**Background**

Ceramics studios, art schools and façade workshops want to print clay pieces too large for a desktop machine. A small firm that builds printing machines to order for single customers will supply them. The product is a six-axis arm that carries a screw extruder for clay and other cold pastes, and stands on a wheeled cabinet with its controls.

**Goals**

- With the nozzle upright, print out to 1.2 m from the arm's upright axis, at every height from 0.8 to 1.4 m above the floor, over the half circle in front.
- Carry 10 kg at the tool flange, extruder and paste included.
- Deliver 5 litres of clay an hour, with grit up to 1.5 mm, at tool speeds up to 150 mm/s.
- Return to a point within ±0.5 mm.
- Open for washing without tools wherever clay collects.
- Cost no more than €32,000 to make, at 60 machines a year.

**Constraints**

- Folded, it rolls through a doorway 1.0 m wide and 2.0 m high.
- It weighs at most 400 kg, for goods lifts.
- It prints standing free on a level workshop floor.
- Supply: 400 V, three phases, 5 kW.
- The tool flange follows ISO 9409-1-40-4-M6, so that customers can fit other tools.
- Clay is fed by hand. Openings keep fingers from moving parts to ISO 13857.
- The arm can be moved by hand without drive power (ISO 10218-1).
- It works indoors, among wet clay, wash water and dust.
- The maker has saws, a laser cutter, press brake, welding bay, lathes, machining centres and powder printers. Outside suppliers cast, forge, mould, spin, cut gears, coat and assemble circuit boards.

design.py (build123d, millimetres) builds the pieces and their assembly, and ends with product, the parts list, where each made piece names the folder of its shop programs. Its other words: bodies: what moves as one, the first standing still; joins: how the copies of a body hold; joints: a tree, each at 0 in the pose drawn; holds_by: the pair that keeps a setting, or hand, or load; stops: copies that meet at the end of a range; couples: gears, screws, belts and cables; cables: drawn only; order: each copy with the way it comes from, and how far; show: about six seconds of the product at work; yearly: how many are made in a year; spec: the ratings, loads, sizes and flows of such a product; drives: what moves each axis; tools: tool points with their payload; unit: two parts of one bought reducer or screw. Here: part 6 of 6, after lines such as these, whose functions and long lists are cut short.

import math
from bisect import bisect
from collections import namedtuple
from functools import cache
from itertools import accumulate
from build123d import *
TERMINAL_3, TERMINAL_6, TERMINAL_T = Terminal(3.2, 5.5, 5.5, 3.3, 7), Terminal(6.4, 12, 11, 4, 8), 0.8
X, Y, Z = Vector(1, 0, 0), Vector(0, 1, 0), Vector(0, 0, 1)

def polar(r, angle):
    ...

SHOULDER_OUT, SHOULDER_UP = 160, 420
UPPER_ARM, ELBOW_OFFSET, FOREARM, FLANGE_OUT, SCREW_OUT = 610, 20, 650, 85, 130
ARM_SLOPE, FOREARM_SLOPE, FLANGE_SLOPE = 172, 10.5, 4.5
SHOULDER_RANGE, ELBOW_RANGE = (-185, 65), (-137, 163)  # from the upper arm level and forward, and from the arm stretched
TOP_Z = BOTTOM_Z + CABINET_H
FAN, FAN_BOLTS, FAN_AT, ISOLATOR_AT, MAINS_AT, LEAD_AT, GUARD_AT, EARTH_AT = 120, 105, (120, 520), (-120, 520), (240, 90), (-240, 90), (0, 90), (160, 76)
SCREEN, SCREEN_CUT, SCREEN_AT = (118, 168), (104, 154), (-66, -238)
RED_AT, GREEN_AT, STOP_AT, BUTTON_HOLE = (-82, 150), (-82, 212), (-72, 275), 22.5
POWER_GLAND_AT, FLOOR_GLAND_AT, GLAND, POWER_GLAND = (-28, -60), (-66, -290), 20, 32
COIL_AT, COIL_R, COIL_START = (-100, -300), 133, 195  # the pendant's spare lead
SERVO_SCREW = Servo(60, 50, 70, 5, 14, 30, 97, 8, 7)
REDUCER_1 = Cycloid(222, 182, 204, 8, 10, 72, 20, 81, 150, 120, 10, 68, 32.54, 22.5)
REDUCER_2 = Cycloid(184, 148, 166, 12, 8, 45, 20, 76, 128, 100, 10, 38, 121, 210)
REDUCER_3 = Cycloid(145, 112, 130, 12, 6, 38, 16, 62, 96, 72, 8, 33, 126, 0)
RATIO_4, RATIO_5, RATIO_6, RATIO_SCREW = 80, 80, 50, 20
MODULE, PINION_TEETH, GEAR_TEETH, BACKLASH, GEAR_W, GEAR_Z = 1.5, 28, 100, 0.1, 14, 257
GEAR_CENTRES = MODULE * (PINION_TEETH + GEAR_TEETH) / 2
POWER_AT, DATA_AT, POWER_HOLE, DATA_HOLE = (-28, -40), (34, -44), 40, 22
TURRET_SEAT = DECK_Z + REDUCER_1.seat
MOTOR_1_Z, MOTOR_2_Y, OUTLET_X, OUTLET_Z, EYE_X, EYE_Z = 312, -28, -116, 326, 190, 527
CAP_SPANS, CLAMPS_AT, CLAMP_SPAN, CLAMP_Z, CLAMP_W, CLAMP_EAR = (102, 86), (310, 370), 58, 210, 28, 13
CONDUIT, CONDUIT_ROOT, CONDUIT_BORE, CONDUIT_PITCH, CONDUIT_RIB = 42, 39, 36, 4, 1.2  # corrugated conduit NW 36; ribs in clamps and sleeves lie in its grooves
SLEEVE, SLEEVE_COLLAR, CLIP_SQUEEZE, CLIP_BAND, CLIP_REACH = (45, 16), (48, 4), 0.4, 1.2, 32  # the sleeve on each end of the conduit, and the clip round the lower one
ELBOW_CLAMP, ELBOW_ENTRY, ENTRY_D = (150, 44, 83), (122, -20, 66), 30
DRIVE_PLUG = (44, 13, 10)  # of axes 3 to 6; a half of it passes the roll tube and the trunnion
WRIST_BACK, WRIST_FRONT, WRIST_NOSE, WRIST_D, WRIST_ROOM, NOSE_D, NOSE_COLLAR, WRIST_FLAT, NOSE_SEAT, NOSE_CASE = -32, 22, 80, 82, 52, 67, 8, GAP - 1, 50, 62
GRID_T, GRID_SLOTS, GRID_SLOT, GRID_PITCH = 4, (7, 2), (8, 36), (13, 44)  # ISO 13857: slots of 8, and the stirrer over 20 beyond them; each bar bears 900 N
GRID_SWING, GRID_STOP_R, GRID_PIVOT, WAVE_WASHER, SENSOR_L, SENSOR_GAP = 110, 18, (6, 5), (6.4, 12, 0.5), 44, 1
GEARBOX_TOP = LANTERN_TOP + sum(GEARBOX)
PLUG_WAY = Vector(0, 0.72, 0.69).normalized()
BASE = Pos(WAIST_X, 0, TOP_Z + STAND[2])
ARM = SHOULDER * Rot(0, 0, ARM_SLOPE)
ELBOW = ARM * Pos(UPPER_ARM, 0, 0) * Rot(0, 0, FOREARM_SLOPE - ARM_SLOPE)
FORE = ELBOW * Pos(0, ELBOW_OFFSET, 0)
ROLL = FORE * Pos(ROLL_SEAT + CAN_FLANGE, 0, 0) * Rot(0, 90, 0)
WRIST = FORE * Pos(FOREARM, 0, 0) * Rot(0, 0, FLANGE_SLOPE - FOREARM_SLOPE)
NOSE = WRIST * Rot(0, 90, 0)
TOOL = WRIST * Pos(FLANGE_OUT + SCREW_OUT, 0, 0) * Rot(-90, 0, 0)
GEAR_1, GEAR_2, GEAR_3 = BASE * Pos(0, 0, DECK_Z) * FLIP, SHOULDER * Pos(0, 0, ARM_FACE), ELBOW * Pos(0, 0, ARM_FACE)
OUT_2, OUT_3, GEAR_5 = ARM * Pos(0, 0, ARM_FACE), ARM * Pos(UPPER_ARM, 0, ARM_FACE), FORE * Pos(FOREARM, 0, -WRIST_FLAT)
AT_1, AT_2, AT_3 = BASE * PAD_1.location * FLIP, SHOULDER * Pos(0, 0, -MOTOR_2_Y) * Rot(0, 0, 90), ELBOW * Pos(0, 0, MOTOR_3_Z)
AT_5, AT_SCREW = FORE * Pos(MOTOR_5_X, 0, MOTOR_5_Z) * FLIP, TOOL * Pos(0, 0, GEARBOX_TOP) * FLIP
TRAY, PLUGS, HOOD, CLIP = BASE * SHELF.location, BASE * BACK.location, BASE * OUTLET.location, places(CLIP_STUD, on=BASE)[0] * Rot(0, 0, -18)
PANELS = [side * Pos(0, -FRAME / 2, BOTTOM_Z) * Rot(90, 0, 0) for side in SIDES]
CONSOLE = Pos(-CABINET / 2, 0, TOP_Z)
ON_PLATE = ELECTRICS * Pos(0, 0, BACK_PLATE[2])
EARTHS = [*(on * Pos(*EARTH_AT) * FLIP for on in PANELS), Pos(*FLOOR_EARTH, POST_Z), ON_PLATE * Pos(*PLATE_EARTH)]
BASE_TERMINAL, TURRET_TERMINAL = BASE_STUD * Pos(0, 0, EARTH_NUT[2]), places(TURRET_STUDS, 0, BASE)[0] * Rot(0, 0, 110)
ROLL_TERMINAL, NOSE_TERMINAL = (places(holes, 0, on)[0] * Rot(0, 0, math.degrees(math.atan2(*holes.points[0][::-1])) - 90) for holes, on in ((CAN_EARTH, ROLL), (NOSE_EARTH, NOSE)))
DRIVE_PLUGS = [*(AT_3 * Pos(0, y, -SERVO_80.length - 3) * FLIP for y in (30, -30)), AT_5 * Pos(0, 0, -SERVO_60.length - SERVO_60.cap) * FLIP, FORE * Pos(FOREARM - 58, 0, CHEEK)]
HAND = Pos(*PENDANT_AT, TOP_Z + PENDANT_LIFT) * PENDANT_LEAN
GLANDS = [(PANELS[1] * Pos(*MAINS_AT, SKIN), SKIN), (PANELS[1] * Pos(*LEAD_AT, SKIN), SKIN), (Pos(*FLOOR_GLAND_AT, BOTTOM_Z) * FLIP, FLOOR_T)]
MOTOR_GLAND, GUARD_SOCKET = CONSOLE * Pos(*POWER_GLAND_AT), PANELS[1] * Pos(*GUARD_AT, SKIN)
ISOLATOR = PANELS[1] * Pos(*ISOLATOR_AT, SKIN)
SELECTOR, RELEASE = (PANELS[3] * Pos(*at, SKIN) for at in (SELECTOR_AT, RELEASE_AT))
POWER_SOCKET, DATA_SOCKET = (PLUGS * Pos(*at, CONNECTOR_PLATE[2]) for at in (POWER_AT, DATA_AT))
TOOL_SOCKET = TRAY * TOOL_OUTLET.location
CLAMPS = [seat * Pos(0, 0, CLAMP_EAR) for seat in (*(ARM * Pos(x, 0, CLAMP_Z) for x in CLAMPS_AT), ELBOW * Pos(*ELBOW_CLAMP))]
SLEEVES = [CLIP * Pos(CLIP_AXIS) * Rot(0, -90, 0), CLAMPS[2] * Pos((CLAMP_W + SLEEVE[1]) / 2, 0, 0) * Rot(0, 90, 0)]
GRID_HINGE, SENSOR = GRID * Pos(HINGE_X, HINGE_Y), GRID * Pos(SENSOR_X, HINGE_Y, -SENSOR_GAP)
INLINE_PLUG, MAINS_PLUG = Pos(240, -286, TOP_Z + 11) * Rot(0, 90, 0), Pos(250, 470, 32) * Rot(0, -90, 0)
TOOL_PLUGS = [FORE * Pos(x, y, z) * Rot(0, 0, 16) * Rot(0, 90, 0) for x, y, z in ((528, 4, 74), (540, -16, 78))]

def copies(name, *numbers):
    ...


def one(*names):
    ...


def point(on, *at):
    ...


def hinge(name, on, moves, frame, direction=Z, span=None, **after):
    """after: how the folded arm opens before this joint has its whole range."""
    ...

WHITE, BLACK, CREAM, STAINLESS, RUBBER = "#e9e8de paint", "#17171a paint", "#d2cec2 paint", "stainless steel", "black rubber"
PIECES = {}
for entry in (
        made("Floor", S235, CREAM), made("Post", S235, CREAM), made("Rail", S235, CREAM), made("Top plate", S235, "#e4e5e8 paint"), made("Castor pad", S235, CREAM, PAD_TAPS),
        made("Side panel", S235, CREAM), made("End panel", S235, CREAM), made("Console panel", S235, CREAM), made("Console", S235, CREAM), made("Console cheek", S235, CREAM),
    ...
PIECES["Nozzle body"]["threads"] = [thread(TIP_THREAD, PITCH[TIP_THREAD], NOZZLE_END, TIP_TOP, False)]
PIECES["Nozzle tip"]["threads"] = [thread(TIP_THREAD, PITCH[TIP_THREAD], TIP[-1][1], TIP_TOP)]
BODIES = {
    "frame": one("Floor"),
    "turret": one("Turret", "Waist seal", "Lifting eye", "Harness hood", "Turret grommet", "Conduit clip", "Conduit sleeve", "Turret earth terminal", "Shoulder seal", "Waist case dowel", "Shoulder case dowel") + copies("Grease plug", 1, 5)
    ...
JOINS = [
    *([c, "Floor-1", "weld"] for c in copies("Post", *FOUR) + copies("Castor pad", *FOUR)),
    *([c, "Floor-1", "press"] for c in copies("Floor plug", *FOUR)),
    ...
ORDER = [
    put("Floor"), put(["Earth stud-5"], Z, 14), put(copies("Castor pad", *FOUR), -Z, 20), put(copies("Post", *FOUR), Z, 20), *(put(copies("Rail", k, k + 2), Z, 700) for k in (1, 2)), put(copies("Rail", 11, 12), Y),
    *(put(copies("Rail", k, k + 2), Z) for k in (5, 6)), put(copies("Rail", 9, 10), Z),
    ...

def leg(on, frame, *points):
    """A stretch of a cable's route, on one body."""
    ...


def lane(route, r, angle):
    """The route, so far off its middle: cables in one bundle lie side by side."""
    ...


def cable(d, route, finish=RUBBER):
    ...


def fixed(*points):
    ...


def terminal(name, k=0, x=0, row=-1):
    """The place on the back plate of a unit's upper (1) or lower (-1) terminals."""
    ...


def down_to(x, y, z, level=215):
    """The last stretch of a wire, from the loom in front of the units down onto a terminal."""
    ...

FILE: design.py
def wire(d, finish, a, b, level=215):
    middle = leg("frame", ON_PLATE, ((a[0] + b[0]) / 2, (a[1] + b[1]) / 2, level))
    return cable(d, down_to(*a, level)[::-1] + middle + down_to(*b, level), finish)


def turns(n):
    """The points of the spare lead that lies coiled under the pendant, from its left side round to the front."""
    return [(COIL_AT[0] + x, COIL_AT[1] + y, TOP_Z + 20 - 0.4 * k - 12 * (k % 8 == 2)) for k in range(n) for x, y in [polar(COIL_R + 7 * (k // 8 % 3 - 1), COIL_START + 45 * k - 15 * (k % 8 == 3))]]


GREY, ORANGE, BLUE, EARTH, GREEN = "#55534f rubber", "#d9731a plastic", "#1f3f96 plastic", "#a9ad2a plastic", "#2f7d3c plastic"
DRIVES = [("Large drive", 0), ("Large drive", 1), *(("Small drive", k) for k in range(5))]
POWER_FAN, DATA_FAN, RELEASE_FAN = fixed((-330, 20, 700), (-300, 70, 640)), fixed((-66, -60, 330), (-90, 60, 420)), fixed((-326, 140, 630), (-310, 100, 604))

# The arm's harness: up through reducer 1, out of the turret, along the conduit, and into the elbow housing
FROM_POWER, FROM_DATA = (leg("frame", socket, (0, 0, -18), (0, 0, -45)) for socket in (POWER_SOCKET, DATA_SOCKET))
RISER = leg("frame", BASE, (-200, 0, 95), (-90, 0, 70), (-24, 0, 88), (0, 0, 140), (0, 0, 190)) + leg("turret", BASE, (0, 0, 240), (0, 0, 288))
TO_HOOD = leg("turret", BASE, (-12, 0, 316), (-44, 0, OUTLET_Z), (-108, 0, OUTLET_Z))
TO_CLIP = leg("turret", BASE, (-128, -10, OUTLET_Z), (-135, -36, OUTLET_Z), (-137, -70, 324), (-125, -97, 318))
CONDUIT_WAY = (leg("turret", SLEEVES[0], (0, 0, SLEEVE[1] / 2), (0, 0, -SLEEVE[1] / 2)) + leg("turret", BASE, (-62, -114, 302), (-36, -156, 294), (0, -205, 274), (55, -232, 262), (110, -240, 288))
               + leg("upper arm", ARM, (24, 82, 241), (74, 32, 240), (148, 6, 233), (229, 2, 226), *((x, 0, CLAMP_Z + CLAMP_EAR) for x in (CLAMPS_AT[0] - CLAMP_W / 2, *CLAMPS_AT, CLAMPS_AT[1] + CLAMP_W / 2)),
                     (420, 11, 224), (464, 38, 226), (520, 60, 226), (577, 52, 224), (610, 14, 222))
               + leg("elbow", ELBOW, (8, 34, 220), (48, 66, 196), (84, 62, 138), (112, 49, 103)) + leg("elbow", CLAMPS[2], (-CLAMP_W / 2, 0, 0), (0, 0, 0)) + leg("elbow", SLEEVES[1], (0, 0, SLEEVE[1] / 2)))
INTO_ELBOW = leg("elbow", ELBOW, (200, 35, 96), (208, 4, 98), (186, -20, 102), (150, -22, 106), (127, -20, 94), (*ELBOW_ENTRY[:2], 72), (*ELBOW_ENTRY[:2], 50), (121, -12, 28))
THROUGH_ROLL = leg("elbow", FORE, (128, -14, 8), (146, -1, 0)) + leg("forearm", FORE, (168, 0, 0), (260, 0, 0), (335, 0, 0), (365, 0, 0))
TO_ELBOW = RISER + TO_HOOD + TO_CLIP + CONDUIT_WAY + INTO_ELBOW
ROLL_FAN = leg("elbow", FORE, (128, -44, -14))


def harness(k):
    """One of the seven ways round the elbow motor's lead."""
    return lane(TO_ELBOW, 6.6, 360 * k / 7)


def to_forearm(k, quarter):
    return harness(k) + lane(THROUGH_ROLL, 4.3, 90 * quarter)


def into_plug(k, body, end, y=0):
    """The last stretch into the rear (-1) or front (1) end of the plug of axis k."""
    long, _, high = DRIVE_PLUG
    return leg(body, DRIVE_PLUGS[k - 3], (end * (long / 2 + 4), y, high / 2 - 0.5), (end * long / 2, y, high / 2 - 0.5))


def onto(at, t, body):
    """The last stretch of an earth core, into the barrel of its ring terminal."""
    return leg(body, at, (t.reach, 0, 2 * t.high), (t.reach, 0, t.high))


def past_motor_5(side):
    return leg("forearm", FORE, (425, 34 * side, 8), (470, 39 * side, 12), (515, 38 * side, 18))


def round_board(side, x):
    """From the power socket up through the tray's floor, and in one loop round an end of the brake board, to where the sheath ends beside its plug."""
    bend, turn_y, plug_x, plug_y, low = 18, 14, 11, 39, 7
    rise = [(x, side * (turn_y - y), low - bend + z) for y, z in (polar(bend, a) for a in range(0, 91, 30))]
    loop = [(plug_x, side * (plug_y + y), low + bend + z) for y, z in (polar(bend, a) for a in range(-90, 61, 30))]
    return FROM_POWER[:1] + leg("frame", TRAY, (x - 10, -24, -53), (x + 1, -7 - 3 * side, -38), (*rise[0][:2], -26), *rise, *loop)


BOARD_LEADS = {side: round_board(side, x) for side, x in ((1, 6), (-1, 0))}
ARM_CABLES = [  # power with earth and brake cores, then the encoder's, for axes 1 to 6: 1.5 mm2 to motors 1 and 2, 0.75 to motor 3, 0.5 to the others
    cable(9, FROM_POWER + lane(RISER + TO_HOOD, 12, 0) + leg("turret", BASE, (-128, 14, 322), (-134, 40, 322), (-124, 78, 340), (-104, 94, 380), (-87, GEAR_CENTRES, 412))),
    cable(4, FROM_DATA + lane(RISER + TO_HOOD, 13, 45) + leg("turret", BASE, (-126, 14, 332), (-132, 40, 332), (-122, 60, 370), (-94, 62, 436), (-78, GEAR_CENTRES - 9, 455))),
    *(cable(d, start + lane(RISER, 14, angle) + leg("turret", BASE, (12, s, 320), (38, s, 346), (68, s, 365), (80, 20 + s, 372), (80, y - 30, 366), (100, y - 4, 348), (126, y, 342), (SHOULDER_OUT - 9, y, 342)))
      for d, start, angle, s, y in ((9, FROM_POWER, 160, -4, 80), (4, FROM_DATA, 200, 4, 115))),
    cable(7, FROM_POWER + TO_ELBOW + leg("elbow", ELBOW, (108, 2, -4), (74, 16, -28), (50, 24, -54), (40, 28, -74)) + into_plug(3, "elbow", 1, -2)),
    cable(4, FROM_DATA + harness(0) + leg("elbow", ELBOW, (104, 12, 0), (70, 26, -26), (46, 31, -52), (38, 34, -74)) + into_plug(3, "elbow", 1, 4)),
    *(cable(d, into_plug(3, "elbow", -1, s)[::-1] + leg("elbow", ELBOW, *way)) for d, s, way in ((6, -2, [(-42, 20, -76), (-47, 9, -62), (-46, 7, -41)]), (4, 4, [(-40, 22, -84), (-45, 0, -80), (-46, -7, -67.6)]))),
    cable(6, FROM_POWER + harness(1) + leg("elbow", ELBOW, (108, -8, -4), (74, -16, -28), (50, -24, -54), (40, -28, -74)) + into_plug(4, "elbow", 1, 2)),
    cable(4, FROM_DATA + harness(2) + leg("elbow", ELBOW, (104, -16, 0), (70, -26, -26), (46, -31, -52), (38, -34, -74)) + into_plug(4, "elbow", 1, -4)),
    cable(7, into_plug(4, "elbow", -1)[::-1] + leg("elbow", ELBOW, (-36, -34, -70), (-26, -46, -54), (10, -50, -38), (70, -40, -20)) + ROLL_FAN),
    cable(4, ROLL_FAN + leg("elbow", ROLL, (2, -40, -122), (0, -36.8, -100), (0, -36.4, -84), (0, -33.2, -68))),
    cable(2.5, ROLL_FAN + leg("elbow", ROLL, (8, -42, -122), (7, -39, -104), (6, -33.4, -96))),
    cable(4, ROLL_FAN + leg("elbow", ROLL, (16, -26, -138), (16, -17, -126), (16, -17, -118))),
    *(cable(d, start + to_forearm(k, k) + past_motor_5(s)[:2] + leg("forearm", FORE, (500, 38 * s, 24), (524, 24 * s, 39), (522, 8 * s, 44)) + into_plug(5, "forearm", 1, 3 * s))
      for d, start, k, s in ((6, FROM_POWER, 3, 1), (4, FROM_DATA, 4, -1))),
    *(cable(d, into_plug(5, "forearm", -1, s)[::-1] + leg("forearm", FORE, (451, 2 * s, 40), (449, 2.4 * s, z + 6), (449, 2.4 * s, z))) for d, s, z in ((4, -3, 10), (3, 3, 28.8))),
    *(cable(d, start + to_forearm(k, k) + past_motor_5(s) + leg("forearm", FORE, (537, 22 * s, 38), (553, 7 * s, 50)) + into_plug(6, "forearm", -1, 3 * s))
      for d, start, k, s in ((5, FROM_POWER, 5, 1), (4, FROM_DATA, 6, -1))),
    *(cable(3, into_plug(6, "forearm", 1, 3 * s)[::-1] + leg("forearm", FORE, (636, 3 * s, 52)) + leg("wrist", WRIST, (-3, 3 * s, 47), (0, 3 * s, 36), *way))
      for s, way in ((1, [(3, 1, 27), (11, 0, 22.5), (16, 0, 21.6), (26, 0, 21.4)]), (-1, [(-4, -3, 27), (-10, -3, 19.8)]))),
    cable(2, leg("wrist", WRIST, (0, 3, 36), (2, 4, 28), (4, 4, 19.6))),
    cable(CONDUIT, CONDUIT_WAY, "#141416 plastic"),
    # the brake board's feed with its six inputs, and its six outputs, then their single cores into the plugs; the extruder's motor and encoder leads to their socket
    *(cable(6, lead) for lead in BOARD_LEADS.values()),
    *(cable(2, lead[-1:] + leg("frame", TRAY, (9, 43 * side, 42), (5, 40 * side, 40), (3, 39 * side, 35))) for side, lead in BOARD_LEADS.items()),
    *(cable(d, start + leg("frame", TRAY, (-6, s, -30), (-6, s, -6), (-9, s - 16, 13), (-12 - s, -42, 15), (-14 - s, -54, 30), (-16, -46, 46 + s)) + leg("frame", TOOL_SOCKET, (0, s, -16), (0, s, -9)))
      for d, start, s in ((6, FROM_POWER, -3), (4, FROM_DATA, 3))),
    # earth cores: from the power socket to the base's stud, from the harness to the turret, and from the leads of motors 4 and 6 to their cans
    cable(4, FROM_POWER + leg("frame", BASE, (-230, -38, 120)) + onto(BASE_TERMINAL, TERMINAL_6, "frame"), EARTH),
    *(cable(4, leg("turret", BASE, (-135, -30, 332), *loop) + onto(TURRET_TERMINAL, TERMINAL_6, "turret"), EARTH)
      for loop in ([(-132, -72, 352), (-104, -100, 368), (-72, -114, 358), (-54, -122, 336)], [(-134, -76, 340), (-112, -104, 346), (-83, -118, 340), (-60, -124, 328)])),
    cable(2, ROLL_FAN + leg("elbow", ROLL, (-7, -40, -122)) + onto(ROLL_TERMINAL, TERMINAL_3, "elbow"), EARTH),
    cable(2, leg("wrist", WRIST, (0, 3, 36), (-2, 4, 28), (-3, 7, 23.5)) + onto(NOSE_TERMINAL, TERMINAL_3, "wrist"), EARTH)]

# The extruder's lead runs outside, from the base's box to the conduit. It is 1100 long there, and the waist takes 740 of that at either end of its range: the rest hangs in a loop behind the housing
LOOP = fixed((-222, -6, 1084), (-214, 52, 1056), (-168, 112, 1000), (-140, 126, 920), (-92, 128, 900), (-70, 128, 950), (-116, 116, 1012), (-180, 60, 1046), (-204, -20, 1056))
SPARE = (leg("frame", TOOL_SOCKET, (0, 0, 36), (0, 0, 48)) + LOOP + fixed((-190, -84, 1046), (-150, -114, 1016), (-72, -134, 1002), (-4, -156, 1026))
         + leg("turret", BASE, (-116, -168, 236), (-124, -146, 290)))
SCREW_SOCKETS = [GEARBOX_TOP + z * SERVO_SCREW.length for z in (0.66, 0.88)]
OUTER_LANE = lane(CONDUIT_WAY, 14, 0)
TOOL_CABLES = [
    cable(9, SPARE + OUTER_LANE),
    *(cable(6, OUTER_LANE[-1:] + leg("elbow", FORE, (215, 8 + s, 88), (262, -9 + s, 80)) + leg("forearm", FORE, (342, -21 + s, 76), (449, -9 + s, 74), (505, -3 + s, 76))
            + leg("forearm", plug, (0, 0, -8), (0, 0, 0))) for s, plug in zip((3, -3), TOOL_PLUGS)),
    *(cable(6, leg("forearm", plug, (0, 0, long), (0, 0, long + 14)) + leg("head", TOOL, (-200 - s, -66, 62 + s), (-134 - s, -36, 140 + s), (-72 - s, -8, z - 58), (-45, 2.3 * s, z - 22), (-37, 2.3 * s, z - 9)))
      for s, plug, long, z in zip((3, -3), TOOL_PLUGS, (76, 42), SCREW_SOCKETS[::-1])),
    # the grid sensor's lead runs up behind hopper and motor, and beside the encoder's lead to its plug
    cable(4, leg("forearm", TOOL_PLUGS[0], (0, 0, 76), (0, 0, 90)) + leg("head", TOOL, (-203, -61, 65), (-137, -31, 143), (-75, -3, 224), (-44, 20, 244), (-18, 36, 228), (0, 35, 190), (0, 35, 110), (4, 46, 56),
                                                                         (8, 74, 26), (14, 78, -6), (32, 64, -56), (60, 56, -92), (88, 57, -98)) + leg("head", SENSOR, (0, 0, -SENSOR_L - 26), (0, 0, -SENSOR_L - 14)))]


def plug_lead(socket, d):
    mouth = socket * Plane((0, 0, 24 + d / 2), z_dir=PLUG_WAY).location
    return leg("frame", mouth, (0, 0, 1.7 * d), (0, 0, 1.7 * d + 20))


def through_gland(at):
    return leg("frame", at, (0, 0, 36), (0, 0, 20), (0, 0, -14))


def from_console(at, depth, *more):
    return leg("frame", CONSOLE * Pos(*at), (0, 0, -depth), (4, 0, -depth - 12)) + fixed((-385, at[1], 745), *more)


MAINS_WAY = leg("frame", MAINS_PLUG, (0, 0, 0), (0, 0, -30)) + fixed((370, 450, 10), (440, 350, 20), (462, 262, 130), (448, 242, 214)) + through_gland(GLANDS[0][0]) + fixed((320, 210, 260))
CABINET_CABLES = [
    cable(12, MAINS_WAY + fixed((270, 40, 440), (280, -110, 640)) + leg("frame", ISOLATOR, (0, 0, -60), (0, 0, -40))),
    cable(9, leg("frame", ISOLATOR, (0, 6, -40), (0, 8, -62)) + fixed((250, -80, 660), (190, 40, 480)) + down_to(*terminal("Breaker", row=1))),
    *(wire(8, RUBBER, a, b) for a, b in ((terminal("Breaker"), terminal("Contactor")), (terminal("Contactor", row=1), terminal("Contactor", 1, row=1)), (terminal("Contactor", 1), terminal("Mains filter")),
                                         (terminal("Mains filter", row=1), terminal(*DRIVES[-1], -8, 1)))),
    *(wire(d, finish, terminal(*a, x, row), terminal(*b, -x, row), level) for d, finish, x, row, level in ((6, RUBBER, 8, 1, 215), (4, GREEN, 12, 1.3, 205), (3, "yellow plastic", 12, 0.7, 205), (3, BLUE, 3, 0.55, 195))
      for a, b in zip(DRIVES, DRIVES[1:-1] if finish == "yellow plastic" else DRIVES[1:])),
    *(wire(d, finish, terminal(*a), terminal(*b), level) for d, finish, a, b, level in (
        (5, RUBBER, ("Breaker", 0, 18), ("Branch breaker",), 170), (5, RUBBER, ("Branch breaker", 0, 0, 1), ("Power supply", 0, 30), 130), (5, RUBBER, ("Large drive", 1, 20, 1), ("Braking resistor", 0, 0, 1), 250),
        (5, BLUE, ("Power supply", 0, -30), ("Terminal row", 0, 40, 1), 120), (3, BLUE, ("Terminal row", 0, -40, 1), ("Controller", 0, -20), 120), (3, BLUE, ("Terminal row", 0, 40), ("Safety relay",), 140),
        (4, BLUE, ("Terminal row", 0, -20, 1), ("Large drive", 0, -3, 0.55), 225), (4, BLUE, ("Power supply", 0, 30, 1), ("Brake relay", 0, 4, 1), 150), (4, BLUE, ("Brake relay", 0, 4), ("Brake relay", 1, 4), 115),
        *((3, "yellow plastic", ("Safety relay", 0, -12 - 5 * k), ("Brake relay", k, -4), 130) for k in (0, 1)),
        (3, BLUE, ("Safety relay", 0, 6), ("Contactor", 0, -14), 150), (3, BLUE, ("Safety relay", 0, -6), ("Contactor", 1, -14), 135),
        (3, "yellow plastic", ("Safety relay", 0, 19, 1), (*DRIVES[-1], -12, 0.7), 240), (4, BLUE, ("Terminal row", 0, 20, 1), ("Brake battery", 0, -30), 165),
        (3, "red plastic", ("Brake relay", 0, 0), ("Brake relay", 1, 0), 105),
        (3, "yellow plastic", ("Safety relay", 0, 0, 1), ("Large drive", 0, -12, 0.7), 240), (4, GREEN, ("Controller", 0, -60, 1), ("Large drive", 0, -12, 1.3), 230))),
    # the mains cable's earth core, and a wire of its own to the stud of each panel, the frame and the back plate
    cable(4, MAINS_WAY[-2:] + fixed((240, 150, 250), (-40, 140, 250)) + down_to(*terminal("Terminal row", 0, -8), 160), EARTH),
    *(cable(4, down_to(*terminal("Terminal row", 0, -14 - 6 * k), 140)[::-1] + fixed((on.position.X / 2 - 60, min(on.position.Y / 2 + 60, 150), 250)) + leg("frame", on, (0, 0, 90), (0, 0, 40), (0, 0, 15)), EARTH)
      for k, on in enumerate(EARTHS)),
    *(cable(2, leg("frame", PANELS[1] * Pos(*FAN_AT), (34 + s, -54, -25), (34 + s, -56, -45)) + fixed((250, 100 + s, 480), (40, 110 + s, 340)) + down_to(*terminal("Power supply", 0, 5 * s)), finish)
      for s, finish in ((-2, "red plastic"), (2, BLUE))),
    *(cable(4, from_console(at, 34, (-320, at[1] / 2, 640), (-200, 60, 440)) + down_to(*terminal("Safety relay", 0, x, 1)), "yellow plastic") for at, x in ((RED_AT, -7), (GREEN_AT, -3), (STOP_AT, 7))),
    cable(5, from_console(SCREEN_AT, 32, (-320, -140, 640), (-280, 40, 500)) + down_to(*terminal("Controller", 0, -70)), GREY),
    cable(6, leg("frame", GUARD_SOCKET, (0, 0, -18), (0, 0, -50)) + fixed((200, 40, 270), (60, 90, 330)) + down_to(*terminal("Safety relay", 0, 14, 1)), "yellow plastic"),
    # brake release: battery to button; button to the brake relays' break contacts, the safety relay and the selector; selector to the brake outputs of drives 1 to 6
    *(cable(3, leg("frame", RELEASE, (s, 0, -34), (s, -4, -46)) + fixed((-322, 110 - s, 600), (-220, 70 - s, 460)) + down_to(*end), finish) for s, end, finish in (
        (-4, terminal("Brake battery", 0, 30), "red plastic"), (0, terminal("Brake relay", 0, -4, 1), "red plastic"), (4, terminal("Safety relay", 0, -12, 1), "yellow plastic"))),
    cable(3, leg("frame", RELEASE, (0, 5, -34), (-10, 5, -50)) + leg("frame", SELECTOR, (10, 5, -50), (0, 5, -34)), "red plastic"),
    cable(6, leg("frame", SELECTOR, (0, -3, -34), (12, -8, -52)) + RELEASE_FAN, GREY),
    *(cable(2, RELEASE_FAN + leg("frame", ON_PLATE, ((end[0] - 300) / 2, end[1] + 20, 245)) + down_to(*end), GREY) for end in (terminal(*drive, 1, -0.6) for drive in DRIVES[:6])),
    # motor cable (8 x 1.5 for motors 1 and 2, 20 x 0.75 for the others, 2 x 1 and 6 x 0.25 for the brakes): from the base's power plug to the seven drives and the brakes' relays
    cable(20, plug_lead(POWER_SOCKET, POWER_HOLE) + fixed((-366, -54, 906)) + through_gland(MOTOR_GLAND) + fixed((-392, -54, 766), (-360, -26, 734)) + POWER_FAN),
    *(cable(d, POWER_FAN + leg("frame", ON_PLATE, ((end[0] - 300) / 2, end[1] + 30, 255)) + down_to(*end), ORANGE)
      for d, end in (*((8 if drive[0] == "Large drive" else 6, terminal(*drive, -6)) for drive in DRIVES), (5, terminal("Brake relay", 1, 4, 1)))),
    # data cable: from the base's data plug, by way of the coil and the floor, to the seven drives' encoder inputs, and for the grid's sensor to the safety relay
    cable(9, plug_lead(DATA_SOCKET, DATA_HOLE) + fixed((-320, 26, 950), (-382, -10, 934), (-386, -66, 924), (-340, -140, 936), (-298, -210, 902), (-262, -268, 868), (-240, -340, 848), (-200, -394, 826),
                                                       (-151, -396, 785), (-53, -392, 699), (4, -390, 542), (-28, -390, 401), (-79, -390, 253), (-84, -390, 126), (-70, -372, 22), (-66, -310, 14), (*FLOOR_GLAND_AT, 70))
          + through_gland(GLANDS[2][0]) + fixed((-66, -250, 250)) + DATA_FAN, "#2a2928 rubber"),
    *(cable(3, DATA_FAN + leg("frame", ON_PLATE, ((end[0] - 90) / 2, (end[1] - 40) / 2, 250)) + down_to(*end), GREEN) for end in (*(terminal(*drive, 8) for drive in DRIVES), terminal("Safety relay", 0, -18, 1))),
    # the pendant's lead
    cable(10, leg("frame", HAND, (-112, 20, -18), (-116, 10, -36)) + fixed((-238, -258, TOP_Z + 44), *turns(36), (44, -330, TOP_Z + 6), (80, -306, TOP_Z + 6), (128, -306, TOP_Z + 5), (190, -288, TOP_Z + 8))
          + leg("frame", INLINE_PLUG, (0, 0, -12), (0, 0, 142)) + fixed((412, -282, 796), (432, -270, 666), (436, -258, 420), (452, -246, 290)) + through_gland(GLANDS[1][0]) + fixed((300, -200, 260), (0, 40, 400))
          + down_to(*terminal("Controller", 0, 60)), "#2a2928 rubber"),
    wire(3, "yellow plastic", terminal("Controller", 0, 80), terminal("Safety relay", 0, 3, 1), 150)]

product = {
    "name": "Six-axis arm with a screw extruder, on its control cabinet", "yearly": 60, "pieces": PIECES, "bodies": BODIES, "joins": JOINS,

    # The ranges are the bare arm's. On this cabinet, with the extruder and its outside leads, the controller's zones keep the waist under +100, the shoulder under +140,
    #   the bend over -115, and roll and flange within 90 each way
    "joints": [
        hinge("waist", "frame", "turret", BASE * Pos(0, 0, TURRET_SEAT - 30), span=[-170, 170]),
        hinge("shoulder", "turret", "upper arm", GEAR_2 * Pos(0, 0, -35), -Z, [ARM_SLOPE + end for end in SHOULDER_RANGE], elbow=-30),
        hinge("elbow", "upper arm", "elbow", GEAR_3 * Pos(0, 0, -30), -Z, [FOREARM_SLOPE - ARM_SLOPE + end for end in ELBOW_RANGE], shoulder=60),
        hinge("roll", "elbow", "forearm", ROLL * Pos(0, 0, 24), span=[-185, 185], elbow=-60),
        hinge("bend", "forearm", "wrist", WRIST, -Z, [FLANGE_SLOPE - FOREARM_SLOPE - 120, FLANGE_SLOPE - FOREARM_SLOPE + 120], elbow=-60),
        hinge("flange", "wrist", "head", NOSE * Pos(0, 0, NOSE_SEAT + 12), span=[-350, 350], elbow=-60),
        hinge("screw", "head", "feed screw", TOOL * Pos(0, 0, 30)),
        hinge("grid", "head", "grid", GRID_HINGE * Pos(0, 0, GRID_T / 2), span=[0, GRID_SWING]) | {"holds_by": one("Grid wave washer", "Chute grid")},
        hinge("centre gear", "turret", "centre gear", BASE * Pos(0, 0, TURRET_SEAT)), hinge("waist rotor", "turret", "waist rotor", AT_1, -Z),
        hinge("shoulder rotor", "turret", "shoulder rotor", AT_2, -Z), hinge("elbow rotor", "elbow", "elbow rotor", AT_3, -Z),
        hinge("roll rotor", "elbow", "roll rotor", ROLL * Pos(0, 0, -50)), hinge("bend input", "forearm", "bend input", GEAR_5 * Pos(0, 0, -24), -Z),
        hinge("bend rotor", "forearm", "bend rotor", AT_5), hinge("flange rotor", "wrist", "flange rotor", NOSE * Pos(0, 0, 35)), hinge("extruder rotor", "head", "extruder rotor", AT_SCREW, -Z)],
    "stops": [{"joint": "grid", "at": end, "between": one("Chute grid", "Grid stop screw")} for end in (0, GRID_SWING)],
    "couples": [
        *({"follows": follows, "drive": drive, "ratio": ratio, "between": one(a, b), "unit": True} for follows, drive, ratio, a, b in (
            ("centre gear", "waist", -REDUCER_1.ratio, "Waist reducer input", "Waist reducer carrier"),
            ("shoulder rotor", "shoulder", REDUCER_2.ratio, "Shoulder reducer input", "Shoulder reducer carrier"),
            ("elbow rotor", "elbow", -REDUCER_3.ratio, "Elbow reducer input", "Elbow reducer carrier"),
            ("roll rotor", "roll", -RATIO_4, "Roll wave generator", "Roll reducer output"), ("bend input", "bend", -RATIO_5, "Bend wave generator", "Bend reducer output"),
            ("flange rotor", "flange", -RATIO_6, "Flange wave generator", "Flange reducer output"), ("extruder rotor", "screw", RATIO_SCREW, "Gearbox sun", "Gearbox carrier"))),
        {"follows": "waist rotor", "drive": "centre gear", "ratio": -GEAR_TEETH / PINION_TEETH, "between": one("Waist pinion", "Centre gear")},
        {"follows": "bend rotor", "drive": "bend input", "between": copies("Pulley", 1, 2), "belt": "Belt-1"}],
    "drives": [{"joint": joint, "by": one(*by), "rated": rated, "peak": peak, "speed": speed, "brake": joint != "screw"} for joint, by, rated, peak, speed in (
        ("waist", ("Waist motor stator", "Waist motor rotor"), 440, 1200, 150), ("shoulder", ("Shoulder motor stator", "Shoulder motor rotor"), 600, 1500, 148),
        ("elbow", ("Elbow motor stator", "Elbow motor rotor"), 240, 610, 180), ("roll", ("Roll stator", "Roll rotor"), 34, 74, 225),
        ("bend", ("Bend motor stator", "Bend motor rotor"), 34, 74, 225), ("flange", ("Flange stator", "Flange rotor"), 12, 23, 360),
        ("screw", ("Extruder motor stator", "Extruder motor rotor"), 23, 40, 900))],
    "tools": [{"on": "Tool flange-1", "at": point(NOSE, 0, 0, FLANGE_OUT), "payload_kg": 10}],  # the bare arm's rating: 9 kg of extruder and 1 kg of clay are that load, and none comes on top
    # Rails: 400 V three-phase 16 A from the mains plug through isolator, breaker, two contactors and filter to the drives (the small ones on 230 V, phase to neutral);
    #   230 V through the branch breaker to the power supply. Its first output gives 24 V 6 A to the drives' logic, controller, screen, pendant, safety relay and fan;
    #   its second gives 24 V 4 A through both brake relays in series and the motor cable to the brake board.
    # Motors 1 and 2 (13 and 17 A peak) hang on the large drives, motors 3 to 6 and the screw's (15 A peak at most) on the small ones: each by its own lead, the motor cable,
    #   the power plug, and its own cable with an earth core. Their encoders come back by the data plug and the data cable, each to its drive.
    #   Axes 3 to 6 have a drive plug each, under hatch or cable cover; the screw's motor and encoder go by the extruder's socket and the two plugs beside the forearm.
    # Brakes 1 to 6 (0.3 to 0.8 A): each drive's brake output switches one channel of the brake board, which has a fuse for each brake and a suppressor that lets it close at once;
    #   their cores go on with the motors' cables. The controller tries each brake against its motor at every start.
    # The safety relay reads, on two channels each, both emergency stops, the pendant's key switch and enabling switch and the guard's socket, and the on and off buttons.
    #   The key chooses: automatic with the guard shut, or teaching at 250 mm/s with the enabling switch held. A stop (category 1) has the drives brake the arm;
    #   after 0.4 s both brake relays drop, and 0.1 s later safe torque off and both contactors. Their mirror contacts must have closed before it starts again.
    # The grid's sensor takes its 24 V and sends its two outputs on four cores of the screw's encoder lead, the data plug and the data cable. With the grid open the safety relay
    #   keeps the screw's drive, which has outputs of its own, in safe torque off.
    # Brake release without drive power (ISO 10218-1, 5.13): a 24 V battery, charged from the first output, feeds the release button. While that is held, its 24 V reach the brake board's feed
    #   through the break contacts of both dropped brake relays, and through the selector the input of the one axis chosen, beside the drive's volt-free brake contact. Shoulder and elbow
    #   are slung first. The button's break contact keeps the safety relay from starting.
    "cables": ARM_CABLES + TOOL_CABLES + CABINET_CABLES, "order": ORDER,
    "show": [
        {"move": {"waist": -20, "shoulder": 126, "elbow": -66, "bend": -55.5}, "seconds": 1.6},
        {"move": {"waist": 20, "screw": 300}, "seconds": 1, "steady": True},
        {"move": {"shoulder": 141, "elbow": -96, "bend": -40.5, "screw": 480}, "seconds": 0.6, "steady": True},
        {"move": {"waist": -20, "roll": 25, "flange": -40, "screw": 780}, "seconds": 1, "steady": True},
        {"move": {"shoulder": 126, "elbow": -66, "bend": -55.5, "roll": 0, "flange": 0, "screw": 960}, "seconds": 0.6, "steady": True},
        {"move": {"waist": 0, "shoulder": 0, "elbow": 0, "bend": 0}, "seconds": 1.6}],
    "spec": {"grams": 320000,  # an estimate: 155 kg of arm, 10 of head, and the filled cabinet
             "volts": 400, "watts": 5000, "mates": [["Tool flange-1", "PCD 40"]]}}
